We need an industrial arm that rides along a floor track: five axes and a gripper, to load lathes and take the parts away. The users are small machine shops with two or three machines in a row. We're a start-up, and the first two have to be working in a customer's shop before we promise any more, so nothing that waits months for tooling. After that, plan on ten a year.

It picks up round blanks of 45 to 55 mm diameter, up to 6 kg, and must carry them at full stretch. I want at least 1.3 m from shoulder to finger tips, at least 1.4 m of travel along the track, and at least 270° of turn at the waist. The track with its drive gets 3.2 m of floor length. Speeds, each axis on its own: 450 mm/s along the track, 90°/s at waist, shoulder and elbow, 180°/s for tilting the wrist and 220°/s for rolling the tool. There will be chips and dust about. If power or air fails, neither the arm nor the part may drop.

It arrives in two lifts, arm and track, each under 350 kg, and the arm has to come off the track without rewiring. Floors can be 8 mm out of level over the length, and we're allowed M10 anchors. Our control cabinet supplies 130 V DC for motors, 24 V and 5 V; the shops have air at 6 bar. The tool end must be ISO 9409-1-50-4-M6, since some customers will bring their own gripper.

---

**What hangs on the arm**

The worst case is the upper arm level with 6 kg in the fingers. I estimate 38 kg for the forearm with its wrist motors, 5 kg for the wrist, 3.2 kg for the gripper and 15 kg for the upper arm. These masses are to be weighed on the first unit.

With an upper arm of 535 mm and a forearm of 662 mm, the straightest elbow still bends 31.5°. That puts the wrist √(535² + 662² + 2 × 535 × 662 × cos 31.5°) = 1,153 mm from the shoulder. The tool adds 318 mm, so the finger tips reach 1,470 mm.

**1.6 m of travel without a gearbox**

A rack needs a reducer: a 50 mm pinion turns at only 172 rpm at 450 mm/s. A ball screw of 25 mm lead runs straight from the motor at 450/25 × 60 = 1,080 rpm. A 10 mm lead would need 2,700 rpm, beyond the 2,500 rpm motor.

The 40 mm screw is long, so whirl decides its bearings. With both ends held straight I estimate about 2,000 rpm. Ends that only pivot would cut that by 2.27, to about 880 rpm, below running speed. So each end has a paired bearing unit, one fixed and one free to slide.

The 544 mm carriage and 1,600 mm of travel leave 128 mm at each end of the 2,400 mm frame for folded bellows. These keep chips off rails and screw. Four guide blocks stand 330 × 380 mm apart. The worst carries about 320 × 9.81/4 = 0.8 kN of weight and 0.8 kN of tipping, against a rating of 38.7 kN.

**Keeping motors off the elbow and wrist**

A motor and reducer on the elbow would weigh 14 kg and add 14 × 9.81 × 0.535 = 73 N m at the shoulder. Instead the elbow motor sits on the shoulder bracket. It turns a 174 mm crank, and a rod parallel to the upper arm moves the forearm. The price is a shorter elbow range, 37° down and 58° up.

With the elbow fully up, the crank's lever shrinks to 174 × sin 38.5° = 108 mm, so at the 700 N m peak the rod carries 700/0.108 = 6.5 kN. It is 40 mm square because the M24 threads in its ends need 8 mm of wall, not because of stress. The two counterweights on the crank, about 10.4 kg together, relieve the elbow by only 10.4 × 9.81 × 0.174 = 18 N m.

Both wrist motors sit 176 mm behind the elbow. At the wrist their 12.6 kg would load the elbow with 12.6 × 9.81 × 0.662 = 82 N m. Two 06B chains run forward through the forearm. At the 80 N m peak a 24-tooth sprocket of 36.5 mm pitch radius pulls 80/0.0365 = 2.2 kN. One chain tilts the wrist; the other rolls the flange through a mitre pair.

**One large drive, four places**

The same 1 kW, 3.9 N m motor drives track, waist, shoulder and elbow. The three arm joints share a 160:1 strain wave reducer rated at 402 N m; 90°/s is 2,400 rpm at the motor.

- **Track:** 800 N needs 800 × 0.025/(2π × 0.9) = 3.5 N m of the 3.9.
- **Waist:** the stretched forearm, wrist and load have an inertia of about 38 × 0.5² + 8.2 × 1.25² + 6 × 1.45² = 35 kg m², and the rest of the turret about 10. The motor's rotor and the reducer's wave generator, about 0.0029 kg m² together, add 0.0029 × 160² = 74 kg m². Reaching 90°/s in 0.6 s takes 119 × 1.57/0.6 = 311 N m of the 350 rated.
- **Shoulder:** holding level takes 52.2 × 9.81 × 0.535 + 15 × 9.81 × 0.27 = 314 N m of the 400 rated.
- **Elbow:** wrist, gripper and load need 9.81 × (5 × 0.70 + 3.2 × 0.84 + 6 × 0.96) = 117 N m of the 350 rated.
- **Wrist tilt:** 9.81 × (6 × 0.30 + 3.2 × 0.18 + 5 × 0.03) = 25 N m of the 40 rated. Tilt and roll each use a 400 W motor and an 80:1 reducer. Roll's 15 N m rated holds 6 kg up to 15/59 = 0.25 m off the tool's axis.

**Air carries the level arm**

The shoulder drive could hold the arm alone, but only 86 N m of its rated torque would be left for starting it. Two air cylinders pull between arm and bracket. Their lever is almost nil upright and 131 mm with the arm level. At an estimated 4.2 bar they give 2 × 2,803 mm² × 0.42 MPa × 0.131 m = 308 N m. Springs would do this too, but air can be set for a heavier customer gripper. A 3.5 litre receiver on the carriage limits the pressure rise as the arm leans.

**Joints that share their parts**

At the shoulder, the noses of the two reducer housings are also the upper arm's trunnions, each in a 150 mm bore bearing. This saves a separate shoulder shaft. The waist runs in one bolted crossed roller bearing, and its motor stands inside the column, whose height encloses it.

**Metal for ten a year**

Track frame, carriage, column and bracket are S235, cut, welded and stress-relieved. Rail seats, bolted faces and bores are machined afterwards, so weld distortion is cut away. Upper arm and forearm are welded from aluminium plate, with 12 mm sides. At the elbow's peak the forearm sees about 700 N m/42,600 mm³ = 16 MPa where the lid's screws cut its edge. Beside a weld 6061 yields at about 110 MPa, but the welds' fatigue life has still to be worked out.

Base and turntable are sand-cast in A356 with 1.5° of draft. Milling the turntable from solid would start from a 68 kg blank. Apart from simple jigs, their patterns are the only special tooling, so they are ordered first. Reducer housings, hubs and most shafts are turned from bar.

**Gripping and failing safely**

Each finger has a padded 120° vee. With a total grip of 400 N, each jaw would give 200 N and each flank 115 N. At a friction of 0.5 the part would resist 4 × 115 × 0.5 = 230 N, against 59 N of weight. On an oily part at 0.15 that falls to 69 N, which leaves almost nothing for the forces of a fast swing. So the gripper closes with 1,200 N in total. Each flank then gives 346 N, and an oily part resists 4 × 346 × 0.15 = 208 N, 3.5 times its weight. I allow 0.6 kg for the stronger cylinder and its spring, which the drives' sums include.

Every motor has a brake that closes without power. A bistable valve behind a check valve keeps the grip. Trapped air can leak, though, so 500 N of the grip comes from a closing spring. Alone it gives each flank 144 N and holds an oily part with 4 × 144 × 0.15 = 87 N, about one and a half times the weight. It also shuts an empty gripper that loses its air, so a block goes between the fingers before anyone reaches in.

**Cables, and taking the arm off**

Two trailing conduits join a fixed terminal box to one on the carriage. From there one bundle runs to the column and two loop on to the forearm. The riding box leaves with the arm. Two plugs, two push-in hoses and the box's four screws are parted, then the base's four M12 screws.

**Order of building**

The frame is milled and fitted with rails, carriage, screw and bellows. Base and turntable are joined from below and bolted on, then waist drive, column and bracket. The crank goes into the upper arm before its hubs close it. The arm is lowered between the cheeks and the reducer housings slide in from outside. Forearm, wrist, chains, balancers and gripper follow. Grease nipples are reached by pushing the bellows back.

**Check against the brief**

- **6 kg at full stretch:** met for drives and grip, by calculation on estimated masses.
- **Reach 1.3 m:** met, 1.47 m.
- **Travel 1.4 m:** met, 1.6 m in all. About 1.46 m of it lies between the limit switches; beyond them the carriage only creeps, and the last 20 mm each way compresses the dampers.
- **Length 3.2 m:** missed for now. Track and drive take 2.86 m over motor and damper ends, but the trailing conduits lie on the floor behind the track and past its left end. They reach about 1.61 m left of its middle and the motor 1.64 m right, which makes 3.25 m. People would also trip over them there, so they must run in a cable chain along the track. Its bend radius, and its room beside the two terminal boxes, have to be worked out. The supply cables and hose loop round the conduits to 1.70 m left, 3.34 m in all, and must be re-laid too.
- **Waist 270°:** met, 300°.
- **Speeds:** met for each axis alone; of their motors' 3,000 rpm, tilt needs 180/6 × 80 = 2,400 and roll 2,933. The roll motor also follows the tilt, and the elbow motor the shoulder, so some combined moves must run slower.
- **Blanks of 45 to 55 mm:** met; the vees centre 40 to 70 mm. Above 58 mm a part must enter endwise.
- **No drop on failure:** missed in one case. Brakes are there to hold the arm and the spring holds the part, but a full-speed runaway into the shoulder's stop can harm the reducer that the arm then hangs on, as told below. Without air the shoulder's brake must hold 314/160 = 2 N m at its motor, which the motor's order has yet to state. Brake holding, and grip on oily parts, are to be tested.
- **Chips and dust:** bellows and mostly sealed bearings are fitted, but the wrist's needle bearings have no seals of their own, only the bronze thrust cups that cover their outer ends; to be tested in use.
- **Floor and anchors:** met; the feet adjust 5 mm each way, and an M10 anchor passes through each.
- **Lifts under 350 kg:** met by estimate, 300 kg for the track and about 260 kg for arm and gripper; to be weighed.
- **Removal without rewiring and tool flange:** met, by the two plugs and by four M6 on a 50 mm circle.
- **Supplies:** the voltages and air fit. Motors draw up to 16.5 A each, the 24 V side 6 A and the 5 V side 1 A; please tell us whether your cabinet gives that.
- **Ten a year, first units soon:** the processes suit it; the pattern date is to be confirmed.

One weak spot must still go. The shoulder's stop pin holds a full-speed runaway, but its buffer absorbs only about 33 J of an estimated 112 J, so the reducer must be inspected afterwards. If the air then fails, only that reducer joins arm and brake, so a buffer for all 112 J has to be worked out; it may cost some shoulder range. Two others stay open. Roll has no hard stop and must get one. Only the controller keeps a fully folded arm off its own turntable, so a buffer between them has to be designed. The controller also holds the elbow's angle less the shoulder's under 58°, with a buffer just beyond, so an arm that leans back can't raise its forearm fully.

The model that follows still has the small shoulder buffer, the loose conduits and the looped supply lines, and lacks those two stops. All must be changed before the first arm goes to your customer.

design.py (build123d, millimetres) builds the pieces and their assembly, and ends with product, the parts list, where each made piece names the folder of its shop programs. Its other words: bodies: what moves as one, the first standing still; joins: how the copies of a body hold; joints: a tree, each at 0 in the pose drawn; stops: copies that meet at the end of a range; loops: pins that close a linkage; couples: gears, screws, belts and cables; cables: drawn only; order: each copy with the way it comes from, and how far; show: about six seconds of the product at work; stands: false if it is held, hung or bolted down; mounted: what a wall, door or bench holds; slings: cloth or cord fast to two bodies; yearly: how many are made in a year; spec: the ratings, loads, sizes and flows of such a product; drives: what moves each axis; tools: tool points with their payload; unit: two parts of one bought reducer or screw. Part 1 of 5:

FILE: design.py
import math

from build123d import *


# ---------------------------------------------------------------- sizes

# ISO metric screws: pitch, clearance hole, cap head, counterbore
PITCH = {3: 0.5, 4: 0.7, 5: 0.8, 6: 1, 8: 1.25, 10: 1.5, 12: 1.75, 16: 2, 20: 2.5}
CLEAR = {3: 3.4, 4: 4.5, 5: 5.5, 6: 6.6, 8: 9, 10: 11, 12: 13.5, 20: 22}
CAP_HEAD = {3: 5.5, 4: 7, 5: 8.5, 6: 10, 8: 13, 10: 16, 12: 18}
SOCKET, BUTTON_HEAD = {3: 2.5, 4: 3, 5: 4, 6: 5, 8: 6, 10: 8, 12: 10}, {4: (7.6, 2.2), 5: (9.5, 2.75), 6: (10.5, 3.3), 8: (14, 4.4)}
COUNTERBORE = {4: 8, 5: 10, 6: 11, 8: 13.5, 10: 17.5}
SUNK_HEAD = 2.24  # ISO 10642, times the thread
G18, G18_PITCH = 9.73, 0.907  # G1/8 air ports
PLAY, WIDE_PLAY, CLOSE = 0.04, 0.1, 0.02  # of a pilot or journal, of a wide one in a milled seat, and of one that centres a reducer or slides in a bearing
TIGHT, SNUG, WIDE_SNUG = 0.03, 0.02, 0.04  # interference of a pressed pin, of a bearing's seat, and of one from 150 up
FIRM, WIDE_FIRM = 0.05, 0.08  # interference of a turned pin in steel, and of the elbow's axle in aluminium
DOWEL, DOWEL_L, SHIM, SHIM_BLANK = 10, 20, 1, 1.5
SKIM = 1  # milled off a welded plate, where a bearing's housing or the base lies
FACED = 3  # milled off the bolted faces of the welded column and bracket
OVERRUN = 0.5  # degrees from the end of a range to its buffer
BUMPER, BUMPER_STUD = (30, 13), (8, 10)  # the stud buffers of crank, elbow and wrist
SMALL_WASHER, SMALL_NUT = (4.3, 9, 0.8), (4, 7, 3.2)
END_WASHER = {4: (4.3, 16, 1.5), 6: (6.4, 25, 2), 8: (8.4, 30, 3)}


def circle_of(radius, count, start=0):
    return [(radius * math.cos(a), radius * math.sin(a)) for a in (math.radians(start + 360 * k / count) for k in range(count))]


def corners(x, y):
    return [(-x, -y), (x, -y), (x, y), (-x, y)]


# Track frame
TRACK, TRAVEL = 2400, 800  # between the end plates; each way from the middle
BEAM, BEAM_H, BEAM_WALL, BEAM_Y, BEAM_Z = 80, 120, 4, 190, 45
END_BAR_T, END_BAR_W, END_BAR_NOTCH = 12, 460, (230, 60)
BEAM_L = TRACK - 2 * END_BAR_T
SEAT_W, SEAT_BAR, SEAT_T = 50, 15, 12  # the bar, and what the mill leaves under the rail
FLANGE_W, FLANGE_T = 70, 15
FOOT_X, FOOT_Y = [717 * (k - 1.5) for k in range(4)], 270
FLANGE_HOLES = [(x, FOOT_Y - BEAM_Y - (BEAM + FLANGE_W) / 2) for x in FOOT_X]
FOOT_D, FOOT_T, FOOT_H = 70, 20, 95  # it levels the frame by 5 each way
ANCHOR_BOLT = 10  # an M10 floor anchor passes through each foot
PAD_L, PAD_W, PAD_T = 100, 60, 20
CROSS, CROSS_WALL, CROSS_L = 60, 4, 2 * BEAM_Y - BEAM
CROSS_X = [-1000, FOOT_X[1], FOOT_X[2], 1000]  # the outer two hold the limit switches, which trip 50 before the dampers and stay covered
END_W, END_TOP_W, END_T, END_TOP, END_CORNER = 620, 530, 8, 272, 215
END_HOOD, END_HOOD_T, END_HOOD_RIM, END_HOOD_SCREWS = 64, 3, 6, [(105 * (k - 2), 0) for k in range(5)]
END_SCREWS, END_DOWELS = [(-132, 145), (-50, 75), (50, 75), (132, 145)], [(-85, 75), (85, 75)]
BOX_ARM_L, BOX_ARM_W, BOX_ARM_T, BOX_ARM_HOLES = 180, 40, 10, (-60, 60)
FLOOR_BOX, FLOOR_BOX_AT = (260, 190, 142), (685, 390, BEAM_Z + FLANGE_T)
RIDING_BOX, RIDING_BOX_AT = (270, 170, 68), (100, 372, 230)
BOX_WALL, BOX_INSET, BOX_POST = 3, 40, 14
RECEIVER_D, RECEIVER_H, RECEIVER_FOOT, RECEIVER_AT, RECEIVER_SCREWS = 180, 160, 4, (-182, 365), corners(75, 75)
SWITCH_Y, SWITCH_L, SWITCH_NUT, SWITCH_GAP, SWITCH_CAM = 110, 60, 6, 2, (20, 10)

# Guides and ball screw
RAIL_L, RAIL_W, RAIL_H, RAIL_WAIST, RAIL_SINK = 2370, 28, 26, 20.5, (14, 12)  # ISO 12090-1, size 30
RAIL_Z = BEAM_Z + BEAM_H + SEAT_T
RAIL_SCREWS = [(80 * (k - 14.5), 0) for k in range(30)]
BLOCK_BODY, BLOCK_FLANGE, BLOCK_TOP, BLOCK_GAP = (97.4, 58), (70, 90, 16), 42, 6
BLOCK_X, BLOCK_SCREWS, BLOCK_HEAD, BLOCK_SINK, BLOCK_SCREW_L = 165, corners(26, 36), 6, 6.5, 20
SCREW_Z, SCREW_D, SCREW_LEAD, SCREW_END, JOURNAL = 160, 40, 25, 1148, 30  # 1080 rpm at full speed; its longest span, 2175, whirls at 1990 rpm
NUT_D, NUT_L, NUT_FLANGE, NUT_FLANGE_T, NUT_FLATS = 63, 93, 93, 14, 70
NUT_SCREWS = circle_of(39, 4, 45) + circle_of(39, 2, 15) + circle_of(39, 2, -15)
UNIT_FLANGE, UNIT_FLANGE_T, UNIT_PILOT, UNIT_SCREWS = 88, 15, 60, circle_of(46, 4, 45)
LANTERN_L, LANTERN_FLOOR, COUPLING_D, COUPLING_L, DRIVE_END = 84, 14, 50, 60, 25
COUPLING_SCREWS = [(18, 10), (18, 50)]
DAMPER_AT, DAMPER_L = [(-95, 175), (95, 175)], TRACK / 2 - TRAVEL - 270

# Carriage and bellows
CARRIAGE_L, CARRIAGE_W, CARRIAGE_T, CARRIAGE_WINDOW = 544, 520, 11, (380, 250)
CARRIAGE_Z = RAIL_Z + BLOCK_TOP
BLOCK_TRACK, BLOCK_TRACK_W = 3, 94  # milled into the underside
BLOCK_TRACKS = [(0, (BLOCK_TRACK_W - BLOCK_FLANGE[1]) / 2 - BEAM_Y), (0, BEAM_Y)]  # the near blocks lie against the outer wall of theirs
CARRIAGE_LOW = CARRIAGE_Z - BLOCK_TRACK
SHELF_L, SHELF_Y = 230, 440
RIB_X, RIB_T, RIB_W, RIB_H = 258, 12, 260, 103
SKIRT_T, SKIRT_H = 3, 91  # its edge passes 30 over the feet's studs, and 19 over the anchors' nuts
SKIRT_SCREWS = [(x, z) for x in (-260, 260) for z in (160, 203)]
BELLOWS_W, BELLOWS_TOP, BELLOWS_LOW, PLEAT, PLEATS, CLOTH, BELLOWS_FRAME = 524, 246, 170, 32, 16, 1.5, 6
BELLOWS_L = (TRACK - CARRIAGE_L) / 2
LEFT_DIVIDER, RIGHT_DIVIDER = 320, 480  # from the carriage
BELLOWS_SCREWS = [(y, 232) for y in (-220, -110, 110, 220)]
BELLOWS_EAR = (64, 22)  # behind the skirt

# Base and turntable
BASE_L, BASE_W, BASE_T, BASE_Z = 540, 520, 20, CARRIAGE_Z + CARRIAGE_T
BASE_SCREWS, BASE_DOWELS, BASE_SINK = corners(222, 200), [(-222, 0), (222, 0)], 15
THICK_WASHER = (10.5, 25, 4)  # DIN 7349, under the screws of the waist bearing and of the balancers' anchors
WASHER, LOW_HEAD, LOW_SCREW_L = (13, 24, 2.5), 7, 25  # the base's M12 screws have low heads, and lie on washers
TABLE_D, RING_WALL, RING_TOP, DRAFT = 500, 11, 90, 1.5
PEDESTAL_D, PEDESTAL_TOP, PLATFORM = 212, 32, 4
WAIST_BEARING = dict(bore=160, outer=295, width=35, pitch=227.5, roller=14, count=12, inner_circle=92, outer_circle=135, thread=10, head=17.5, sink=10.8)
TABLE_Z = BASE_Z + PEDESTAL_TOP + WAIST_BEARING["width"]
TABLE_FLOOR, DISH_D, DISH_WALL = 27, 296, 14
SKIRT_FOOT, DECK, DECK_T, BOSS_TOP, BOSS_D = 26, 115, 12, 125, 380
POST_R, POST_SPIGOT, POST_HEAD, POST_BOSS, POST_SEAT, BUFFER = 200, (36, 60), (54, 8), 32, 85, (38, 66, 63)
POST_H = BUFFER[2] + POST_HEAD[1]
STOP_ANGLE, STOP_T, STOP_FOOT, WAIST_SWITCH = 16, 20, 32, circle_of(180, 1, 135)
DISH_R, FILLET = DISH_D / 2 + DISH_WALL + 1, 6

# Column and shoulder bracket
COLUMN_X, COLUMN_Y, COLUMN_H, COLUMN_WALL, COLUMN_PLATE = 312, 308, 349, 6, 12
COLUMN_Z = TABLE_Z + BOSS_TOP
COLUMN_STEP = 4  # foot and top stand proud of the walls, and their seams lie in the step
COLUMN_WALL_H = COLUMN_H - 2 * COLUMN_STEP
COLUMN_SCREWS, COLUMN_DOWELS, FOOT_HOLE, ACCESS_HOLE = circle_of(173, 4, 39) + circle_of(173, 4, 51), circle_of(176, 2, 45), 230, 17
COLUMN_ROOM = (COLUMN_X - 2 * COLUMN_WALL, COLUMN_Y - 2 * COLUMN_WALL)
COVER_H, COVER_T, COVER_SCREWS, WINDOW = 252, 2, [(x, z) for x in (-136, 136) for z in (12, 238)], (250, 230)
COVER_Z = COLUMN_H - COLUMN_STEP - COVER_H
COLUMN_PLUG = (80, 213)
WAIST_PLUG, WAIST_PLUG_RISE = (-70, 190), 20  # inside the front wall
CLAMP_AT, CLAMP_SCREWS = (-30, 305), [(-48, 0), (48, 0)]
COLUMN_GLAND, AIR_INLET, AIR_OUTLET, AIR_SWITCH_SCREWS = (35, 250), (90, 250), (-60, 160), [(0, -20), (0, 20)]
BRACKET_Z, BRACKET_L, BRACKET_T = COLUMN_Z + COLUMN_H, 288, 12
BRACKET_SCREWS, BRACKET_DOWELS, CABLE_HOLE = [(x, y) for x in (-105, 105) for y in (-80, 0, 80)], [(-70, 0), (70, 0)], 30
SHOULDER_Z, SHOULDER_RANGE = 980, (-42, 88)
CHEEK_L, CHEEK_IN, CHEEK_T, CHEEK_R, CHEEK_KNEE, CHEEK_HOLES, CHEEK_HOLE = 276, 116, 25, 115, -70, [(-80, -142), (80, -142)], 38
CHEEK_OUT, CHEEK_FOOT = CHEEK_IN + CHEEK_T, BRACKET_Z + BRACKET_T - SHOULDER_Z
WEB_X, WEB_T, WEB_H, WEB_NOTCH = 30, 12, 85, (100, 55)
WEB_BUMPER, WEB_SLOT = (-76, 63), (18, 58)
STOP_PIN_R, STOP_PIN_ANGLE, STOP_PIN, STOP_PIN_HEAD, PIN_BUFFER = 150, 224, 24, (34, 4), (26, 46, 38)
ARM_SWITCH_R, ARM_SWITCH_ANGLE, CRANK_SWITCH, LEAD_HOLE = 116, 240, (112, -85), (0, -180)
STOP_PIN_AT, ARM_SWITCH = circle_of(STOP_PIN_R, 1, STOP_PIN_ANGLE)[0], circle_of(ARM_SWITCH_R, 1, ARM_SWITCH_ANGLE)[0]
EAR_R, EAR_ROOT = 16, (40, 88)

# Main drives; each height is the distance from the arm's middle plane
BIG_MOTOR = dict(flange=142, thick=16, bolts=85, pilot=110, body=(125, 170), brake=(104, 240), tacho=(90, 303), encoder=(77, 346), shaft=19, collar=8.8, reach=35.5, key=(6, 2.8), end=6)
BIG_REDUCER = dict(outer=155, width=19, circle=70, hole=9, length=58.5, pitch=114.3, boss=72, thick=9.6, bore=32, boss_circle=27, bolt=12, proud=8.2, hub=41.9, shaft=19, key=(6, 2.8))
HOUSING_D, HOUSING_PILOT, HOUSING_SEAT, MOTOR_FACE = 200, 170, CHEEK_OUT - SKIM, 166
NOSE_END, SPLINE_SEAT, HUB_SEAT = 84, 130, 82
CUP_FOOT = SPLINE_SEAT + BIG_REDUCER["proud"] + BIG_REDUCER["width"] - BIG_REDUCER["length"]
HOUSING_SCREWS, HOUSING_DOWELS, HOUSING_DOWEL = circle_of(92, 12), circle_of(92, 2, 15), (6, 36)
SEAL, SEAL_CONE = (100, 120, 12), (94, 7)  # DIN 3760, and the cone that leads its lip on to the hub
ARM_BEARING, CRANK_BEARING, ARM_SHOULDER, CRANK_SHOULDER = (150, 176, 13), (80, 100, 10), 166, 94
HUB_D, HUB_FACE, HUB_PILOT, HUB_INNER, HUB_SCREWS = 212, 114, 170, 52, circle_of(97, 12, 15)

# Upper arm, crank and rod
ARM_L, ARM_LEAN, ARM_IN, ARM_T, HEAD_R = 535, 2, 80, 12, 70
ARM_OUT, ARM_SEAT = ARM_IN + ARM_T, ARM_IN + ARM_T - SKIM
ARM_OUTLINE = [(-96, 45), (78, 70), (21, 345, 30), (-12, 400, 30), (-15, 447, 10), (8, 466), (-45, 588), (-190, 470, 20), (-180, 375, 30)]
STOP_EDGE, HORN_R, HORN_BACK, ARM_CAM_R = (100, 212), 160, [(36, -160), (50, -80)], 123  # on the far side
ARM_WALL = 5
ARM_FRONT = [(-116, 162), (-153, 308)]
ARM_BACK, ARM_BACK_BEND, ARM_BACK_NOTCH, NOTCH_R = [(58, 98), (13, 343), (-18, 395)], 8, (96, 80), 10
ARM_RIB = [(-145, 305), (15, 305)]
CRANK_L, CRANK_RISE, CRANK_D, CRANK_SEAT, CRANK_GAP, CRANK_T, CRANK_SCREWS = 174, 7, 130, 84, 30, 12, circle_of(54, 6, 30)
WEIGHT_D, WEIGHT_OUT, WEIGHT_CIRCLE = 114, 110, 38
WEIGHT_SLOT, WEIGHT_SLOT_Z, WEIGHT_TURN = (20, 18), ARM_IN + ARM_T / 2 - CRANK_GAP - CRANK_T, 30
WEIGHT_SCREWS, WEIGHT_HOLES = circle_of(WEIGHT_CIRCLE, 3), circle_of(WEIGHT_CIRCLE, 6, WEIGHT_TURN)
ROD_W, ROD_CORNER = 40, 3
ROD_PIN, ROD_EYE, ROD_EYE_W, ROD_BALL, ROD_SHANK, ROD_NECK, ROD_THREAD, ROD_PITCH, ROD_TAP = 25, 60, 22, 31, 94, 33.5, 24, 2, 42  # ISO 12240-4, series K, female
ROD_GAP, ROD_STUD, ROD_NUT, ROD_PIN_HEAD = 108, (60, 145), (36, 12), (32, 3.5)  # the gap and the stud's ends count from the ball's centre

# Balancers
BALANCER_Y, BALANCER_TOP, BALANCER_FOOT = 163, (-42, 400), (-14, 138)
BALANCER_D, BALANCER_BORE, BALANCER_ROD, BARREL, BALANCER_PORT, EYE_W = 72, 63, 20, (36, 238), 196, 16
BALANCER_SHAFT, BALANCER_BOSS, ANCHOR_D, BARREL_SEAM = 20, 56, 18, 143
BARREL_BUSH, PISTON_BUSH, ANCHOR_SCREW = (BALANCER_SHAFT, 23, 15), (ANCHOR_D, 20, 15), 10  # the eyes' bushes are ISO 3547

# Elbow and forearm
ELBOW_BEARING, ELBOW_PILOT, ELBOW_CAP, ELBOW_SCREWS = (50, 80, 16), 92, 122, circle_of(53.5, 6)
ELBOW_SEAT, ELBOW_FACE, AXLE_COLLAR, AXLE_NEAR, AXLE_FAR, ELBOW_BUMPER = 82, 104, 58, 54, 52, 36
ELBOW_RANGE = (-37, 58)
ELBOW_STOP_X, ELBOW_STOP_W, ELBOW_STOP_T, STRIKE_T, ELBOW_BUFFER, ELBOW_BUFFERS = -170, 50, 12, 6, (30, 40), [(0, -60), (0, 60)]
FOREARM_L, FOREARM_TILT, FOREARM_IN, FOREARM_T, FOREARM_H, NOSE_R, NOSE_BLEND = 662, 1.5, 66, 12, 55, 61, 300
FOREARM_OUT = FOREARM_IN + FOREARM_T
TAIL_H, TAIL_START, TAIL_END, ROOF_T = 67, -40, 300, 12
LID_T, LID_SPAN, LID_SCREWS, LID_HOLES = 3, (-594, TAIL_START), [-585, -420, -250, -80], [(-568, 0), (-510, 0)]
FLOOR_T, FLOOR_START, FLOOR_SLOT, FLOOR_GLAND = 4, -589, 60, (-290, 0)  # the gland stays ahead of the upper arm's front wall with the elbow down
TAIL_COVER, TAIL_COVER_T, TAIL_SCREWS = (42, 298), 2, [(x, y) for x in (55, 285) for y in (-58, 58)]
ROOF_WINDOWS, ROOF_WINDOW_W = [(70, 120), (250, 274)], 90
WRIST_STOP_T, WRIST_STOP_W, WRIST_BUMPERS = 12, 40, [(0, -32), (0, 32)]
WALL_X, WALL_T, WALL_NOTCH, WALL_HOLES, WALL_SWITCHES = 236, 6, (50, 76), [(-38, -22), (38, -22)], [(-40, 0), (40, 0)]
TAB_T, TAB_END, TAB_Z, TAB_GLAND = 6, 340, -48, (320, 55)
LUG_T, LUG_R = 12, 26
HOOD_T, HOOD_BEND, HOOD_START, HOOD_TOP, HOOD_LOW = 2, 3, 279, (306, 67), (346, -46)
HOOD_KNOB, HOOD_SCREW, TAIL_PLUG = (289, -48), (289, 42), (263, 15)
VALVE_X, VALVE_SCREWS, GUIDE_X, GUIDE_SCREWS = -400, [(-25, 0), (25, 0)], -300, [(-18, 0), (18, 0)]
CLIP_X, CLIP_Y, CLIP_W, CLIP_T, CLIP_REACH = (160, 30, -100), 35, 10, 1.2, 12  # they keep wires and hose from the chains and the rod
ROD_TOP = (CRANK_L * math.cos(math.radians(CRANK_RISE)), CRANK_L * math.sin(math.radians(CRANK_RISE)))

# Wrist drives
SMALL_MOTOR = dict(flange=118, thick=14, bolts=65, pilot=95, body=(104, 153), brake=(92, 223), tacho=(86, 256), encoder=(79, 311), shaft=11, collar=11, reach=25.7, key=(4, 1.8), end=4)
SMALL_REDUCER = dict(outer=85, width=10, circle=37.5, hole=4.5, length=37, pitch=63.5, boss=40, thick=5.3, bore=20, boss_circle=15, bolt=6, proud=5.2, hub=25.1, shaft=11, key=(4, 1.8))
CHAIN_PITCH, CHAIN_ROLLER, CHAIN_LINKS, CHAIN_Y, TEETH, TOOTH_T = 9.525, 6.35, 200, 54, 24, 5.3  # ISO 606 06B-1
CHAIN_R = CHAIN_PITCH / 2 / math.sin(math.pi / TEETH)
CHAIN_SPAN = (CHAIN_LINKS - TEETH) / 2 * CHAIN_PITCH
CHAIN_PLATE, CHAIN_PIN, SPROCKET_D, ADJUSTER = 8.26, (3.28, 13.5), 77, (8, 50)
OIL_HOLE = (CHAIN_SPAN / 2 - FOREARM_L, CHAIN_R)  # beside each chain's upper run; a screw closes it
GEARBOX_X = CHAIN_SPAN - FOREARM_L
GEARBOX_L, GEARBOX_FACE, GEARBOX_SCREWS, GEARBOX_ROOM = 144, 132, corners(64, 59), 66
GEARBOX_PILOT, DRIVE_FACE, SMALL_FOOT, KEEPER_T, KEEPER_SCREWS = 98, 65, 84, 3, circle_of(44.5, 8)
SMALL_SEAT = SMALL_FOOT + SMALL_REDUCER["length"] - SMALL_REDUCER["proud"] - SMALL_REDUCER["width"]
DRIVE_BEARING, DRIVE_SHOULDER = dict(bore=50, outer=80, width=13, pitch=64.3, roller=4.9), 58
DRIVE_SEAT = DRIVE_FACE + DRIVE_BEARING["width"]
OUTER_NIP, INNER_NIP = 0.15, 0.1  # by these the bearing's rings stand proud of seat and journal, for keeper and clamp ring to squeeze
GEARBOX_NOSE, JOURNAL_END = DRIVE_FACE + OUTER_NIP, DRIVE_SEAT - INNER_NIP
WRIST_CAM_D, WRIST_CAM_IN, WRIST_SWITCH = 50, 37, 8  # the M8 switches stand 3 clear of the chains' pins

# Wrist and gripper; lengths along the tool count from the wrist centre
WRIST_DIP, WRIST_R, WRIST_FRONT, WRIST_STEP = 7.5, 50, 68, 48
WRIST_NEAR, WRIST_FAR, WRIST_ROOM, WRIST_FLOOR, GEAR_BACK = 43, 38, 68, 24, 37
WRIST_AXLE, AXLE_SOCKET, AXLE_KEEPER, NEEDLE, WRIST_BEARING = 16, 8, (12 - FOREARM_L, 0), (16, 22, 16), (40, 52, 7)
SPROCKET_HUB, THRUST_RING = 44, 58
AXLE_L, AXLE_PULLER = AXLE_SOCKET + FOREARM_IN + FOREARM_OUT, (8, 14)
SPROCKET_SCREWS, SPROCKET_DOWELS, WRIST_COVER_SCREWS = circle_of(16, 6), circle_of(16, 3, 30), circle_of(40, 4, 45)
MITRE_MODULE, MITRE_TEETH, MITRE_FACE, SPINDLE, CROSS_PIN_AT = 2, 30, 12, 16, 42
ROLL_BEARING = dict(bore=35, outer=95, width=15, pitch=66, roller=6, count=8, inner_circle=22.5, outer_circle=41.5, thread=4, head=8, sink=4.4)
ROLL_SEAT = WRIST_FRONT - 2
FLANGE_AT, FLANGE_D, FLANGE_RECESS, FLANGE_SCREWS, FLANGE_DOWEL = 100, 63, 31.5, circle_of(25, 4, 45), [(25, 0)]  # ISO 9409-1-50-4-M6
GRIPPER_D, GRIPPER_PLATE, GRIPPER_L, GRIPPER_FLAT, GRIPPER_PORTS, GRIPPER_SCREWS = 98, 10, 125, 46, (12, 77), circle_of(40, 4, 45)
JAW_Y, JAW_W, JAW_T, JAW_OUT, JAW_TRAVEL, JAW_SLOT, JAW_SCREWS = 20, 30, 14, 28, (-8, 10), 74, [(-8, 13), (8, 13)]
FINGER_L, FINGER_W, FINGER_T, FINGER_STEP = 80, 48, 12, (32, 6)
VEE_AT, VEE_DEPTH, VEE_SLOPE, VEE_ROOT, GRIP_PAD = 58, 12, 30, 6, (22, 20, 2)

# Brake boards
BOARD_L, BOARD_W, BOARD_T, BOARD_SCREWS, STANDOFF = 110, 38, 1.6, corners(50, 14), 8
COLUMN_BOARD, TAIL_BOARD, BOARD_PLUGS, HEADER_H = -70, 34, (-24, 20, 37), 9.5

# Cables and hoses: diameters, and the thread of the gland that takes each
TRUNK, BUNDLE, LEAD, HOSE, WIRE, EARTH_WIRE, GROMMET_HOLE = 32, 25, 12, 8, 4, 3, 12
GLAND, GLAND_RANGE = {TRUNK: 40, BUNDLE: 32, LEAD: 20, HOSE: 16}, {40: "22 to 32", 32: "18 to 25", 20: "7 to 13", 16: "4.5 to 10"}
GLAND_THREAD, LONG_THREAD, GLAND_NUT = 7, 15, (46, 5)  # the column's gland has the long thread, and a lock nut
MOTOR_PLUG, PLUG_BASE, PLUG_SCREWS = dict(size=(96, 28, 36), hole=18, cable=LEAD), 10, [(-21, 0), (21, 0)]
SUPPLY_PLUG = dict(size=(120, 43, 60), hole=30, cable=BUNDLE)
TRAILING_PLUG = dict(size=(120, 43, 76), hole=30, cable=TRUNK, straight=True)
PLUG_SIZES = {"Motor": MOTOR_PLUG, "Supply": SUPPLY_PLUG, "Signal": SUPPLY_PLUG, "Trailing power": TRAILING_PLUG, "Trailing signal": TRAILING_PLUG}
COLUMN_EARTH, TAIL_EARTH, TAG_T, TAG_END, TAG_TUBE = (132, 50), (-55, -34), 1.7, 15.75, 4.8

# ---------------------------------------------------------------- features

RISING, SINKING = (Align.CENTER, Align.CENTER, Align.MIN), (Align.CENTER, Align.CENTER, Align.MAX)
MIDDLE = [(0, 0)]


def facing(origin, way, across=None):
    return Location(Plane(origin, x_dir=across, z_dir=way))


def above(z):
    return Location((0, 0, z))


def below(z):
    return Location((0, 0, z), (180, 0, 0))


def holes(face, points, d, depth):
    with Locations(face), Locations(*points):
        Cylinder(d / 2, depth, align=SINKING, mode=Mode.SUBTRACT)


def seat(face, points, d, depth, lead=0.5):
    """A bore with a lead-in."""
    holes(face, points, d, depth)
    with Locations(face), Locations(*points):
        Cone(d / 2, d / 2 + lead, lead, align=SINKING, mode=Mode.SUBTRACT)


def tapped(face, points, size, depth, pitch=None):
    """A blind thread, with the tap drill's room under it."""
    pitch = pitch or PITCH[size]
    holes(face, points, size, depth)
    holes(face, points, size - pitch, depth + 2 * pitch)


def counterbored(face, points, size, sink, depth):
    holes(face, points, CLEAR[size], depth)
    holes(face, points, COUNTERBORE[size], sink)


def countersunk(face, points, size, depth):
    seat(face, points, CLEAR[size], depth, (SUNK_HEAD * size - CLEAR[size]) / 2)


def outline(points, plane=Plane.XY):
    """A closed outline; a third number rounds that corner."""
    with BuildSketch(plane) as sketch:
        with BuildLine():
            Polyline(*[p[:2] for p in points], close=True)
        make_face()
        for x, y, radius in [p for p in points if len(p) > 2]:
            fillet(sketch.vertices().sort_by_distance((x, y, 0))[0], radius)
    return sketch.sketch


def wrapped(circles):
    """An outline drawn anticlockwise, taut round circles (x, y, radius); radius 0 is a corner."""
    spans, following = [], circles[1:] + circles[:1]
    for (x, y, r), (u, v, s) in zip(circles, following):
        out = Vector(1, 0).rotate(Axis.Z, math.degrees(math.atan2(v - y, u - x) - math.acos((r - s) / math.hypot(u - x, v - y))))
        spans.append((Vector(x, y) + out * r, Vector(u, v) + out * s))
    with BuildSketch() as sketch:
        with BuildLine():
            for (start, end), (after, _), circle in zip(spans, spans[1:] + spans[:1], following):
                Line(start, end)
                if circle[2]:
                    TangentArc(end, after, tangent=end - start)
        make_face()
    return sketch.sketch


def shifted(points, by):
    return [(x + by[0], y + by[1]) for x, y in points]


def flipped(points):
    return [(x, -y) for x, y in points]


def stepped(start, outside, inside=(), edge=0.5):
    """Half the section of a turned piece. Steps are (diameter, up to z); every outer corner gets a lead-in."""
    def run(steps):
        return [(d / 2, z) for (d, end), begin in zip(steps, [start, *(z for _, z in steps)]) for z in (begin, end)]
    points = run(outside) + run(inside or [(0, outside[-1][1])])[::-1]
    broken = []
    for a, b, c in zip([points[-1], *points], points, [*points[1:], points[0]]):
        u, v = Vector(*b) - Vector(*a), Vector(*c) - Vector(*b)
        if b[0] > 0 and u.cross(v).Z > 0 and min(u.length, v.length) > 2.5 * edge > 0:
            broken += [tuple(Vector(*b) + way.normalized() * edge)[:2] for way in (-u, v)]
        else:
            broken.append(b)
    return outline(broken, Plane.XZ)


def tube_section(width, high, wall):
    with BuildSketch(Plane.YZ) as sketch:
        RectangleRounded(width, high, 2 * wall)
        RectangleRounded(width - 2 * wall, high - 2 * wall, wall, mode=Mode.SUBTRACT)
    return sketch.sketch


def folded(points, thickness, radius, plane):
    """The section of a bent sheet: points run along its outer face, and it bends to the left."""
    points = [Vector(*p) for p in points]
    lefts = [Vector(0, 0, 1).cross(b - a).normalized() for a, b in zip(points, points[1:])]
    inner = [p + (m + n) * (thickness / (1 + m.dot(n))) for p, m, n in zip(points, [lefts[0], *lefts], [*lefts, lefts[-1]])]
    with BuildSketch(plane) as sketch:
        with BuildLine():
            Polyline(*points, *inner[::-1], close=True)
        make_face()
        for bends, r in ((inner[1:-1], radius), (points[1:-1], radius + thickness)):
            fillet([v for v in sketch.vertices() if any((Vector(v) - p).length < 0.01 for p in bends)], r)
    return sketch.sketch


def threads(face, points, d, depth, pitch=None, male=False):
    """The entries for the threads of a bought part."""
    return [{"male": male, "d": d, "pitch": pitch or PITCH[d], "from": list((face * Pos(x, y, 0)).position), "to": list((face * Pos(x, y, -depth)).position)} for x, y in points]


# ---------------------------------------------------------------- track


def make_beam():
    with BuildPart() as beam:
        extrude(tube_section(BEAM, BEAM_H, BEAM_WALL), BEAM_L / 2, both=True)
        holes(above(BEAM_H / 2), RAIL_SCREWS, 12, BEAM_WALL)  # the drill and tap of the rail's seat run out here
    return beam.part


def make_rail_seat():
    """Milled on the welded frame; the rail is pushed against the ledge that stays."""
    with BuildPart() as strip:
        Box(BEAM_L, SEAT_W, SEAT_BAR, align=RISING)
        with Locations((0, (RAIL_W - SEAT_W) / 2, SEAT_T)):
            Box(BEAM_L, SEAT_W, SEAT_BAR, align=RISING, mode=Mode.SUBTRACT)
        holes(above(SEAT_T), RAIL_SCREWS, 8, SEAT_T)
    return strip.part


def make_foot_flange():
    with BuildPart() as flange:
        Box(BEAM_L, FLANGE_W, FLANGE_T, align=RISING)
        holes(above(FLANGE_T), FLANGE_HOLES, CLEAR[20], FLANGE_T)
    return flange.part


def make_foot_pad():
    with BuildPart() as pad:
        Box(PAD_L, PAD_W, PAD_T, align=RISING)
        holes(above(PAD_T), MIDDLE, 20, PAD_T)
    return pad.part


def make_cross_tube():
    with BuildPart() as tube:
        extrude(tube_section(CROSS, CROSS, CROSS_WALL), CROSS_L / 2, both=True)
        holes(above(CROSS / 2), [(SWITCH_Y, 0)], 12, CROSS_WALL)  # M12 x 1 for a switch
        holes(below(-CROSS / 2), [(SWITCH_Y, 0)], 16, CROSS_WALL)
    return tube.part


def make_end_bar():
    with BuildPart() as bar:
        with BuildSketch():
            with Locations((0, BEAM_Z + BEAM_H / 2)):
                Rectangle(END_BAR_W, BEAM_H)
            with Locations((0, BEAM_Z + BEAM_H)):
                RectangleRounded(END_BAR_NOTCH[0], 2 * END_BAR_NOTCH[1], 8, mode=Mode.SUBTRACT)  # for the screw's support and the dampers
        extrude(amount=END_BAR_T)
        holes(above(END_BAR_T), END_SCREWS, 10, END_BAR_T)
        holes(above(END_BAR_T), END_DOWELS, DOWEL - TIGHT, END_BAR_T)
        holes(above(END_BAR_T), [(y, BEAM_Z + BEAM_H / 2) for y in (-BEAM_Y, BEAM_Y)], 12, END_BAR_T)  # vent the beams
    return bar.part


def make_box_arm():
    with BuildPart() as arm:
        Box(BOX_ARM_L, BOX_ARM_W, BOX_ARM_T, align=RISING)
        holes(above(BOX_ARM_T), [(x, 0) for x in BOX_ARM_HOLES], 6, BOX_ARM_T)
    return arm.part


END_EDGE = facing((0, END_TOP, END_T / 2), (0, 1, 0), (1, 0, 0))


def make_end_plate():
    """Stands on its inner face, z = 0."""
    half = [(END_W / 2, BEAM_Z), (END_W / 2, END_CORNER), (END_TOP_W / 2, END_TOP)]
    with BuildPart() as plate:
        extrude(outline(half + [(-y, z) for y, z in half[::-1]]), END_T)
        tapped(END_EDGE, END_HOOD_SCREWS, 4, 9)
        holes(above(END_T), [(0, SCREW_Z)], UNIT_PILOT + 0.5, END_T)
        holes(above(END_T), shifted(UNIT_SCREWS, (0, SCREW_Z)), CLEAR[8], END_T)
        holes(above(END_T), END_SCREWS, CLEAR[10], END_T)
        holes(above(END_T), END_DOWELS, DOWEL, END_T)  # reamed with the end bar, once the screw runs free from end to end
        holes(above(END_T), BELLOWS_SCREWS, CLEAR[5], END_T)
        holes(above(END_T), DAMPER_AT, 20, END_T)  # M20 x 1.5
    return plate.part


def make_end_hood():
    """Lies on the end plate's edge, and reaches over the bellows' first pleats."""
    with BuildPart() as hood:
        with BuildSketch():
            with Locations((0, END_HOOD / 2 - END_HOOD_RIM)):
                RectangleRounded(END_TOP_W, END_HOOD, 2)
        extrude(amount=END_HOOD_T)
        holes(above(END_HOOD_T), END_HOOD_SCREWS, CLEAR[4], END_HOOD_T)
    return hood.part


LANTERN_SIDE, LANTERN_KEY_HOLES = facing((0, BIG_MOTOR["flange"] / 2, 0), (0, 1, 0), (1, 0, 0)), [(x, -LANTERN_FLOOR - 1 - z) for x, z in COUPLING_SCREWS]


def make_motor_lantern():
    side = BIG_MOTOR["flange"]
    with BuildPart() as lantern:
        with BuildSketch():
            RectangleRounded(side, side, 10)
        extrude(amount=LANTERN_L)
        seat(above(LANTERN_L), MIDDLE, BIG_MOTOR["pilot"] + PLAY, LANTERN_L - LANTERN_FLOOR)
        seat(below(0), MIDDLE, UNIT_PILOT + PLAY, LANTERN_FLOOR)
        holes(above(LANTERN_FLOOR), UNIT_SCREWS, CLEAR[8], LANTERN_FLOOR)
        tapped(above(LANTERN_L), circle_of(BIG_MOTOR["bolts"], 4, 45), 8, 16)
        holes(LANTERN_SIDE, LANTERN_KEY_HOLES, 8, 30)  # they pass the key to the coupling's screws, but no finger
    return lantern.part


CARRIAGE_SCREWS = [p for place in corners(BLOCK_X, BEAM_Y) for p in shifted(BLOCK_SCREWS, place)]
RIDING_BOX_SCREWS = corners(RIDING_BOX[0] / 2 - BOX_INSET, RIDING_BOX[1] / 2 - BOX_INSET)
SHELF_SCREWS = shifted(RIDING_BOX_SCREWS, RIDING_BOX_AT) + shifted(RECEIVER_SCREWS, RECEIVER_AT)
FLOOR_BOX_SCREWS = corners(FLOOR_BOX[0] / 2 - BOX_INSET, BOX_ARM_HOLES[1])


def make_carriage_plate():
    """The guide blocks lie on z = 0, in two milled tracks."""
    with BuildPart() as plate:
        with BuildSketch(Plane.XY.offset(-BLOCK_TRACK)):
            Rectangle(CARRIAGE_L, CARRIAGE_W)
            for x, length, y in ((RIDING_BOX_AT[0], SHELF_L, SHELF_Y), (RECEIVER_AT[0], RECEIVER_D, RECEIVER_AT[1] + RECEIVER_D / 2)):
                with Locations((x, y / 2)):
                    RectangleRounded(length, y, 10)
            RectangleRounded(*CARRIAGE_WINDOW, 40, mode=Mode.SUBTRACT)
        extrude(amount=BLOCK_TRACK + CARRIAGE_T)
        with Locations(*BLOCK_TRACKS):
            Box(CARRIAGE_L, BLOCK_TRACK_W, BLOCK_TRACK, align=SINKING, mode=Mode.SUBTRACT)
        top, through = above(CARRIAGE_T), BLOCK_TRACK + CARRIAGE_T
        counterbored(top, CARRIAGE_SCREWS, 10, BLOCK_SINK, through)
        holes(top, BASE_SCREWS, 12, through)
        holes(top, BASE_DOWELS, DOWEL - TIGHT, through)
        holes(top, SHELF_SCREWS, 6, through)
    return plate.part


def make_carriage_rib():
    """Carries the ball nut and meets the dampers; its origin lies on the screw."""
    with BuildPart() as rib:
        with Locations((0, CARRIAGE_LOW - RIB_H / 2 - SCREW_Z)):
            Box(RIB_W, RIB_H, RIB_T, align=RISING)
        seat(above(RIB_T), MIDDLE, NUT_D + PLAY, RIB_T)
        holes(above(RIB_T), NUT_SCREWS, 8, RIB_T)
    return rib.part


def make_switch_cam():
    """Runs from rib to rib, over the track's three switches."""
    with BuildPart() as cam:
        Box(2 * RIB_X, *SWITCH_CAM, align=RISING)
    return cam.part


def make_carriage_skirt():
    with BuildPart() as skirt:
        with Locations((0, CARRIAGE_LOW - SKIRT_H / 2)):
            Box(CARRIAGE_L, SKIRT_H, SKIRT_T, align=RISING)
        holes(above(SKIRT_T), SKIRT_SCREWS, CLEAR[5], SKIRT_T)
    return skirt.part


# ---------------------------------------------------------------- waist

LEAN = math.tan(math.radians(DRAFT))


def base_casting(stock=0):
    """The base as it leaves the sand; stock lies on the faces that are milled."""
    r, rise, hub = TABLE_D / 2, RING_TOP - BASE_T, PEDESTAL_D / 2
    with BuildPart() as casting:
        with BuildSketch(Plane.XY.offset(-stock)):
            RectangleRounded(BASE_L + 2 * stock * LEAN, BASE_W + 2 * stock * LEAN, 5 + stock * LEAN)
        extrude(amount=BASE_T + stock, taper=DRAFT)
        revolve(outline([(r - RING_WALL - 2 * rise * LEAN, BASE_T), (r + 1, BASE_T), (r + 1 - rise * LEAN, RING_TOP), (r - RING_WALL - rise * LEAN, RING_TOP)], Plane.XZ))
        top = PEDESTAL_TOP + PLATFORM + stock
        revolve(outline([(0, BASE_T), (hub, BASE_T), (hub - (top - BASE_T) * LEAN, top), (0, top)], Plane.XZ))
        fillet([e for e in casting.edges().filter_by(GeomType.CIRCLE) if abs(e.center().Z - BASE_T) < 0.01 and e.radius > 100], FILLET)
        with BuildSketch(Plane.XY.offset(BASE_T)):
            with Locations((-POST_R, 0)):
                Circle(POST_BOSS)
        extrude(amount=POST_SEAT + stock - BASE_T, taper=DRAFT)
        with BuildSketch(Plane.XY.offset(BASE_T)):  # a web ties the stop post's boss to the ring
            with Locations((-POST_R, 0)):
                Rectangle(r - POST_R - RING_WALL / 2, 1.5 * POST_BOSS, align=(Align.MAX, Align.CENTER))
        extrude(amount=POST_SEAT - FILLET - BASE_T, taper=DRAFT)
        foot = [e for e in casting.edges().filter_by(GeomType.CIRCLE) if abs(e.center().Z - BASE_T) < 0.01 and abs(e.radius - POST_BOSS) < 0.01]
        fillet([*casting.edges(Select.NEW), *foot], 3)
    return casting.part


def make_base():
    """Within its spigot's play, the bearing is clocked true to the middle bore, to 0.02, before its screws are drawn."""
    b, r, platform = WAIST_BEARING, BIG_REDUCER, PEDESTAL_TOP + PLATFORM
    with BuildPart() as base:
        add(base_casting())
        revolve(stepped(PEDESTAL_TOP, [(PEDESTAL_D + 4, platform)], [(b["bore"] - PLAY, platform)], 0), mode=Mode.SUBTRACT)
        seat(above(platform), MIDDLE, r["bore"], 5)
        holes(above(platform), circle_of(r["boss_circle"], 8), r["bolt"], platform)
        holes(below(0), circle_of(b["inner_circle"], b["count"]), CLEAR[10], PEDESTAL_TOP)
        holes(below(0), circle_of(b["inner_circle"], b["count"]), THICK_WASHER[1] + 1, BASE_SINK)
        holes(above(BASE_T), BASE_SCREWS, CLEAR[12], BASE_T)
        holes(above(BASE_T), BASE_SCREWS, WASHER[1] + 1, WASHER[2] + LOW_HEAD)
        holes(below(0), BASE_DOWELS, DOWEL, 12)
        seat(above(POST_SEAT), [(-POST_R, 0)], POST_SPIGOT[0], POST_SPIGOT[1] + 4)
    return base.part


def turntable_casting(stock=0):
    """The turntable as it leaves the sand: a dish for the drive, a deck, a skirt over the base's ring, and two stop ribs."""
    r, dish, under, low, top = TABLE_D / 2, DISH_D / 2, DECK - DECK_T, -PLATFORM - stock, BOSS_TOP + stock
    lean = (under - SKIRT_FOOT) * LEAN
    with BuildPart() as casting:
        revolve(outline([(0, low), (DISH_R - (SKIRT_FOOT - low) * LEAN, low), (DISH_R + lean, under, FILLET), (r - RING_WALL - 2 * lean, under, FILLET), (r - RING_WALL, SKIRT_FOOT), (r, SKIRT_FOOT),
                         (r - (DECK - SKIRT_FOOT) * LEAN, DECK, 3), (BOSS_D / 2, DECK, 3), (BOSS_D / 2 - (top - DECK) * LEAN, top), (dish + (top - TABLE_FLOOR) * LEAN, top), (dish, TABLE_FLOOR, FILLET), (0, TABLE_FLOOR)], Plane.XZ))
        rib = [(-STOP_T / 2, STOP_FOOT), (STOP_T / 2, STOP_FOOT), (STOP_T / 2 + 1, under + 1), (-STOP_T / 2 - 1, under + 1)]
        for side in (-1, 1):
            extrude(outline(rib, Plane.YZ.offset(DISH_R - 5)).rotate(Axis.Z, side * STOP_ANGLE), r - RING_WALL - DISH_R + 10)
            fillet(casting.edges(Select.NEW), 3)
        if stock:
            with Locations((0, 0, TABLE_FLOOR)):
                Cone(HOUSING_D / 2 + 8, HOUSING_D / 2 + 2, stock, align=RISING)
    return casting.part


def make_turntable():
    b = WAIST_BEARING
    with BuildPart() as table:
        add(turntable_casting())
        seat(below(-PLATFORM), MIDDLE, b["outer"] + WIDE_PLAY, PLATFORM)
        holes(below(0), MIDDLE, b["pitch"] + b["roller"], 2)
        seat(above(TABLE_FLOOR), MIDDLE, HOUSING_PILOT, TABLE_FLOOR)
        tapped(below(0), circle_of(b["outer_circle"], b["count"]), 10, 18)
        holes(above(TABLE_FLOOR), HOUSING_SCREWS, 6, TABLE_FLOOR)
        holes(above(TABLE_FLOOR), HOUSING_DOWELS, HOUSING_DOWEL[0] - TIGHT, TABLE_FLOOR)
        holes(above(BOSS_TOP), COLUMN_SCREWS, 10, BOSS_TOP - DECK + DECK_T + FILLET)
        holes(above(BOSS_TOP), COLUMN_DOWELS, DOWEL - TIGHT, DOWEL_L / 2)
        holes(above(BOSS_TOP), WAIST_SWITCH, 12, BOSS_TOP - DECK + DECK_T + FILLET)  # M12 x 1
    return table.part


def make_stop_post():
    """Pressed into the base; its head keeps the buffer on, and is the target of the waist's switch."""
    with BuildPart() as post:
        revolve(stepped(-POST_SPIGOT[1], [(POST_SPIGOT[0] + WIDE_SNUG, 0), (BUFFER[0], BUFFER[2]), (POST_HEAD[0], POST_H)], edge=0.3))
    return post.part


# ---------------------------------------------------------------- the drive of waist, shoulder and elbow


def make_reducer_housing():
    """Its nose is the trunnion of the upper arm, and slides into the bearing. Within its pilot's play it is clocked true to the joint's axis, to 0.02, and then dowelled."""
    r = BIG_REDUCER
    with BuildPart() as housing:
        revolve(stepped(NOSE_END, [(ARM_BEARING[0] - CLOSE, HUB_FACE + SHIM), (HOUSING_PILOT - WIDE_PLAY, HOUSING_SEAT), (HOUSING_D, MOTOR_FACE)],
                        [(SEAL[1], NOSE_END + SEAL[2]), (SEAL[1] - 2, SPLINE_SEAT), (r["outer"] + CLOSE, MOTOR_FACE)]))
        counterbored(above(MOTOR_FACE), HOUSING_SCREWS, 6, 6.5, MOTOR_FACE - HOUSING_SEAT)
        holes(above(MOTOR_FACE), HOUSING_DOWELS, HOUSING_DOWEL[0], MOTOR_FACE - HOUSING_SEAT)
        tapped(above(SPLINE_SEAT), circle_of(r["circle"], 12), 8, 15)
        tapped(above(MOTOR_FACE), circle_of(BIG_MOTOR["bolts"], 4, 45), 8, 16)
    return housing.part


def make_output_hub():
    """Eight M12 at 40 kN clamp it between cup and link, and carry 1300 N m. It goes in against the seal's lip, which a polished cone of 23 degrees opens."""
    r, rim = BIG_REDUCER, SEAL[0] / 2
    with BuildPart() as hub:
        revolve(stepped(HUB_SEAT - 4, [(r["bore"] - CLOSE, HUB_SEAT), (SEAL[0], CUP_FOOT - 2), (r["boss"], CUP_FOOT), (r["bore"] - CLOSE, CUP_FOOT + 4)]))
        revolve(outline([(SEAL_CONE[0] / 2, HUB_SEAT), (rim, HUB_SEAT), (rim, HUB_SEAT + SEAL_CONE[1])], Plane.XZ), mode=Mode.SUBTRACT)
        holes(above(CUP_FOOT), circle_of(r["boss_circle"], 8), CLEAR[r["bolt"]], CUP_FOOT - HUB_SEAT)
    return hub.part


def make_motor_ring():
    """Clamps the circular spline and centres the motor."""
    r, high = BIG_REDUCER, MOTOR_FACE - SPLINE_SEAT - BIG_REDUCER["width"] - 0.2
    with BuildPart() as ring:
        revolve(stepped(0, [(r["outer"] - CLOSE, high)], [(SEAL[1] - 2, 3), (BIG_MOTOR["pilot"] + PLAY, high)]))
        counterbored(above(high), circle_of(r["circle"], 12), 8, 8.5, high)
    return ring.part


# ---------------------------------------------------------------- column and bracket


def make_column_side():
    with BuildPart() as wall:
        with BuildSketch():
            with Locations((0, COLUMN_H / 2)):
                Rectangle(COLUMN_X, COLUMN_WALL_H)
            with Locations((0, COVER_Z + COVER_H / 2)):
                RectangleRounded(*WINDOW, 20, mode=Mode.SUBTRACT)  # the waist motor comes out here, tilted
        extrude(amount=COLUMN_WALL)
        holes(above(COLUMN_WALL), shifted(COVER_SCREWS, (0, COVER_Z)), 5, COLUMN_WALL)
    return wall.part


WAIST_PLUG_SCREWS = shifted([p[::-1] for p in PLUG_SCREWS], WAIST_PLUG)


def make_column_front():
    with BuildPart() as wall:
        with Locations((0, COLUMN_H / 2)):
            Box(COLUMN_ROOM[1], COLUMN_WALL_H, COLUMN_WALL, align=RISING)
        holes(above(COLUMN_WALL), WAIST_PLUG_SCREWS, CLEAR[4], COLUMN_WALL)
    return wall.part

def make_column_back():
    with BuildPart() as wall:
        with Locations((0, COLUMN_H / 2)):
            Box(COLUMN_ROOM[1], COLUMN_WALL_H, COLUMN_WALL, align=RISING)
        top = above(COLUMN_WALL)
        holes(top, shifted(CLAMP_SCREWS, CLAMP_AT), 6, COLUMN_WALL)
        holes(top, [COLUMN_GLAND], GLAND[TRUNK] + 0.5, COLUMN_WALL)
        holes(top, [AIR_INLET], GLAND[HOSE], COLUMN_WALL)  # M16 x 1.5
        holes(top, [AIR_OUTLET], 18, COLUMN_WALL)
        holes(top, shifted(AIR_SWITCH_SCREWS, AIR_OUTLET), CLEAR[4], COLUMN_WALL)
    return wall.part


def make_column_foot():
    with BuildPart() as foot:
        Box(*COLUMN_ROOM, COLUMN_PLATE, align=RISING)
        top = above(COLUMN_PLATE)
        holes(top, MIDDLE, FOOT_HOLE, COLUMN_PLATE)
        holes(top, COLUMN_SCREWS, CLEAR[10], COLUMN_PLATE)
        holes(top, COLUMN_DOWELS, DOWEL, COLUMN_PLATE)
        holes(top, WAIST_SWITCH, CLEAR[12], COLUMN_PLATE)
        holes(top, [COLUMN_EARTH], 5, COLUMN_PLATE)
    return foot.part


COLUMN_BOARD_SCREWS = shifted([p[::-1] for p in BOARD_SCREWS], (COLUMN_BOARD, 0))


def make_column_top():
    with BuildPart() as plate:
        Box(*COLUMN_ROOM, COLUMN_PLATE, align=RISING)
        top = above(COLUMN_PLATE)
        holes(top, MIDDLE, CABLE_HOLE, COLUMN_PLATE)
        holes(top, BRACKET_SCREWS, 10, COLUMN_PLATE)
        holes(top, BRACKET_DOWELS, DOWEL - TIGHT, COLUMN_PLATE)
        holes(top, COLUMN_SCREWS + [COLUMN_EARTH], ACCESS_HOLE, COLUMN_PLATE)  # the foot's screws and their driver go down through these; the bracket covers them
        holes(top, COLUMN_BOARD_SCREWS, 3, COLUMN_PLATE)
    return plate.part


def make_column_cover():
    with BuildPart() as cover:
        with BuildSketch():
            with Locations((0, COVER_H / 2)):
                RectangleRounded(COLUMN_X, COVER_H, 2)
        extrude(amount=COVER_T)
        holes(above(COVER_T), COVER_SCREWS, CLEAR[5], COVER_T)
        holes(above(COVER_T), shifted(PLUG_SCREWS, COLUMN_PLUG), CLEAR[4], COVER_T)
        holes(above(COVER_T), [COLUMN_PLUG], MOTOR_PLUG["hole"], COVER_T)
    return cover.part


def make_bracket_base():
    with BuildPart() as plate:
        Box(BRACKET_L, BRACKET_L, BRACKET_T, align=RISING)
        holes(above(BRACKET_T), MIDDLE, CABLE_HOLE, BRACKET_T)
        countersunk(above(BRACKET_T), BRACKET_SCREWS, 10, BRACKET_T)
        holes(above(BRACKET_T), BRACKET_DOWELS, DOWEL, BRACKET_T)
    return plate.part


def cheek():
    """Its origin lies on the shoulder."""
    x = CHEEK_L / 2
    with BuildPart() as plate:
        extrude(wrapped([(-x, CHEEK_FOOT, 0), (x, CHEEK_FOOT, 0), (x, CHEEK_KNEE, 0), (0, 0, CHEEK_R), (-x, CHEEK_KNEE, 0)]), CHEEK_T)
        extrude(wrapped([(*EAR_ROOT, EAR_R), (*BALANCER_FOOT, EAR_R), (BALANCER_FOOT[0], EAR_ROOT[1], EAR_R)]), CHEEK_T)
        top = above(CHEEK_T)
        holes(top, CHEEK_HOLES, CHEEK_HOLE, CHEEK_T)
        holes(top, MIDDLE, HOUSING_D + 2, SKIM)
        seat(above(CHEEK_T - SKIM), MIDDLE, HOUSING_PILOT, CHEEK_T)
        holes(top, HOUSING_SCREWS, 6, CHEEK_T)
        holes(top, [BALANCER_FOOT], ANCHOR_SCREW, CHEEK_T)
    return plate.part


def make_near_cheek():
    with BuildPart() as plate:
        add(cheek())
        holes(above(CHEEK_T), HOUSING_DOWELS, HOUSING_DOWEL[0] - TIGHT, CHEEK_T)
    return plate.part


def make_far_cheek():
    """Holds the shoulder's stop pin, and the switches of shoulder and crank."""
    with BuildPart() as plate:
        mirror(cheek(), Plane.XZ)
        top = above(CHEEK_T)
        holes(top, HOUSING_DOWELS, HOUSING_DOWEL[0] - TIGHT, CHEEK_T)
        holes(top, flipped([STOP_PIN_AT]), STOP_PIN, CHEEK_T)
        holes(top, flipped([ARM_SWITCH, CRANK_SWITCH]), 12, CHEEK_T)  # M12 x 1
        holes(top, flipped([LEAD_HOLE]), GROMMET_HOLE, CHEEK_T)
    return plate.part


def make_stop_pin():
    """Stands on the far cheek's inner face; the arm meets its buffer at both ends of the shoulder's range."""
    with BuildPart() as post:
        revolve(stepped(1 - CHEEK_T, [(STOP_PIN + FIRM, 0), (PIN_BUFFER[0], PIN_BUFFER[2]), (STOP_PIN_HEAD[0], PIN_BUFFER[2] + STOP_PIN_HEAD[1])], edge=0.3))
    return post.part


def make_bracket_web():
    with BuildPart() as web:
        with BuildSketch():
            with Locations((0, WEB_H / 2)):
                Rectangle(2 * CHEEK_IN, WEB_H)
            with Locations((0, WEB_H)):
                RectangleRounded(WEB_NOTCH[0], 2 * WEB_NOTCH[1], 10, mode=Mode.SUBTRACT)  # the crank dips in here
            with Locations((ARM_IN + ARM_T / 2, WEB_H)):
                RectangleRounded(WEB_SLOT[0], 2 * WEB_SLOT[1], 4, mode=Mode.SUBTRACT)  # and the arm's horn passes here
        extrude(amount=WEB_T)
        holes(above(WEB_T), [WEB_BUMPER], BUMPER_STUD[0], WEB_T)
    return web.part


# ---------------------------------------------------------------- upper arm, crank and rod


def arm_side(shape):
    """Its origin lies on the shoulder, the elbow on y."""
    with BuildPart() as side:
        with BuildSketch():
            add(shape)
            Circle(HUB_D / 2)
            with Locations((0, ARM_L)):
                Circle(HEAD_R)
        extrude(amount=ARM_T)
        top = above(ARM_T)
        for at, face, pilot, bolts in (((0, 0), HUB_D, HUB_PILOT, HUB_SCREWS), ((0, ARM_L), ELBOW_CAP, ELBOW_PILOT, ELBOW_SCREWS)):
            holes(top, [at], face + 2, SKIM)
            seat(above(ARM_T - SKIM), [at], pilot, ARM_T)
            holes(top, shifted(bolts, at), 6, ARM_T)
        holes(top, [BALANCER_TOP], BALANCER_SHAFT, ARM_T)
    return side.part


def make_arm_side():
    return arm_side(outline(ARM_OUTLINE))


def stop_edge(end, spans):
    """Points of the edge that meets the stop pin's buffer, just past that end of the shoulder's range."""
    way = math.copysign(1, end)
    return [tuple(Vector(span, -way * PIN_BUFFER[1] / 2).rotate(Axis.Z, STOP_PIN_ANGLE - ARM_LEAN - end - way * OVERRUN))[:2] for span in spans]


def make_far_arm_side():
    """Its front edge and its horn are the shoulder's stops; its cam covers the switch while the arm leans back."""
    horn = stop_edge(SHOULDER_RANGE[0], (STOP_EDGE[0], HORN_R))
    with BuildSketch() as shape:
        Circle(ARM_CAM_R)
        add(outline([(0, 0), *circle_of(HORN_R, 1, ARM_SWITCH_ANGLE - ARM_LEAN), HORN_BACK[0]]), mode=Mode.INTERSECT)
        add(outline([horn[0], (*horn[1], 3), (*HORN_BACK[0], 3), HORN_BACK[1]]))
        add(outline(ARM_OUTLINE[1:] + stop_edge(SHOULDER_RANGE[1], STOP_EDGE[::-1])))
    with BuildPart() as side:
        mirror(arm_side(shape.sketch), Plane.XZ)
    return side.part


def plate_between(ends):
    with BuildPart() as plate:
        Box(math.dist(*ends), 2 * ARM_IN, ARM_WALL, align=(Align.MIN, Align.CENTER, Align.MIN))
    return plate.part


def make_arm_front():
    return plate_between(ARM_FRONT)


def make_arm_rib():
    return plate_between(ARM_RIB)


def make_elbow_stop():
    """Spans the upper arm; just past the elbow's lower end the forearm lands on its two buffers, which take the motor's 92 J in 16 mm, or 5.5 degrees."""
    with BuildPart() as stop:
        Box(ELBOW_STOP_W, 2 * ARM_IN, ELBOW_STOP_T, align=RISING)
        holes(above(ELBOW_STOP_T), ELBOW_BUFFERS, BUMPER_STUD[0], ELBOW_STOP_T)
    return stop.part


ARM_BACK_LEGS = [math.dist(a, b) for a, b in zip(ARM_BACK, ARM_BACK[1:])]
ARM_BACK_ANGLE = round(Vector(*ARM_BACK[1]).sub(ARM_BACK[0]).get_angle(Vector(*ARM_BACK[2]).sub(ARM_BACK[1])))


def make_arm_back():
    """Lies on its outer face, its lower edge on y; the notch passes the crank."""
    knee = Vector(ARM_BACK_LEGS[0], 0)
    tip = knee + Vector(ARM_BACK_LEGS[1], 0).rotate(Axis.Z, ARM_BACK_ANGLE)
    with BuildPart() as back:
        extrude(folded([(0, 0), knee, tip], ARM_WALL, ARM_BACK_BEND, Plane.XZ), ARM_IN, both=True)
        with BuildSketch():
            RectangleRounded(2 * ARM_BACK_NOTCH[1], ARM_BACK_NOTCH[0], NOTCH_R)
        extrude(amount=ARM_WALL, mode=Mode.SUBTRACT)
    return back.part


def arm_hub(floor):
    """Holds a bearing of the arm outside and one of the crank inside. The crank's shaft brings the two hubs in line before their screws are drawn."""
    inside = [(CRANK_BEARING[1] - SNUG, HUB_INNER + CRANK_BEARING[2]), *floor, (158, 99), (ARM_SHOULDER, HUB_FACE - ARM_BEARING[2]), (ARM_BEARING[1] - WIDE_SNUG, HUB_FACE)]
    with BuildPart() as hub:
        revolve(stepped(HUB_INNER, [(116, 70), (HUB_PILOT - WIDE_PLAY, ARM_SEAT), (HUB_D, HUB_FACE)], inside))
        counterbored(above(HUB_FACE), HUB_SCREWS, 6, 8.5, HUB_FACE - ARM_SEAT)
    return hub.part


def make_drive_hub():
    with BuildPart() as hub:
        add(arm_hub([(CRANK_SHOULDER, 64), (BIG_REDUCER["bore"], HUB_SEAT)]))
        holes(above(HUB_SEAT), circle_of(BIG_REDUCER["boss_circle"], 8), BIG_REDUCER["bolt"], HUB_SEAT - 64)
    return hub.part


def make_idler_hub():
    """Its floor stays clear of the elbow's output hub, which turns over it."""
    return arm_hub([(CRANK_SHOULDER, HUB_SEAT - 2)])
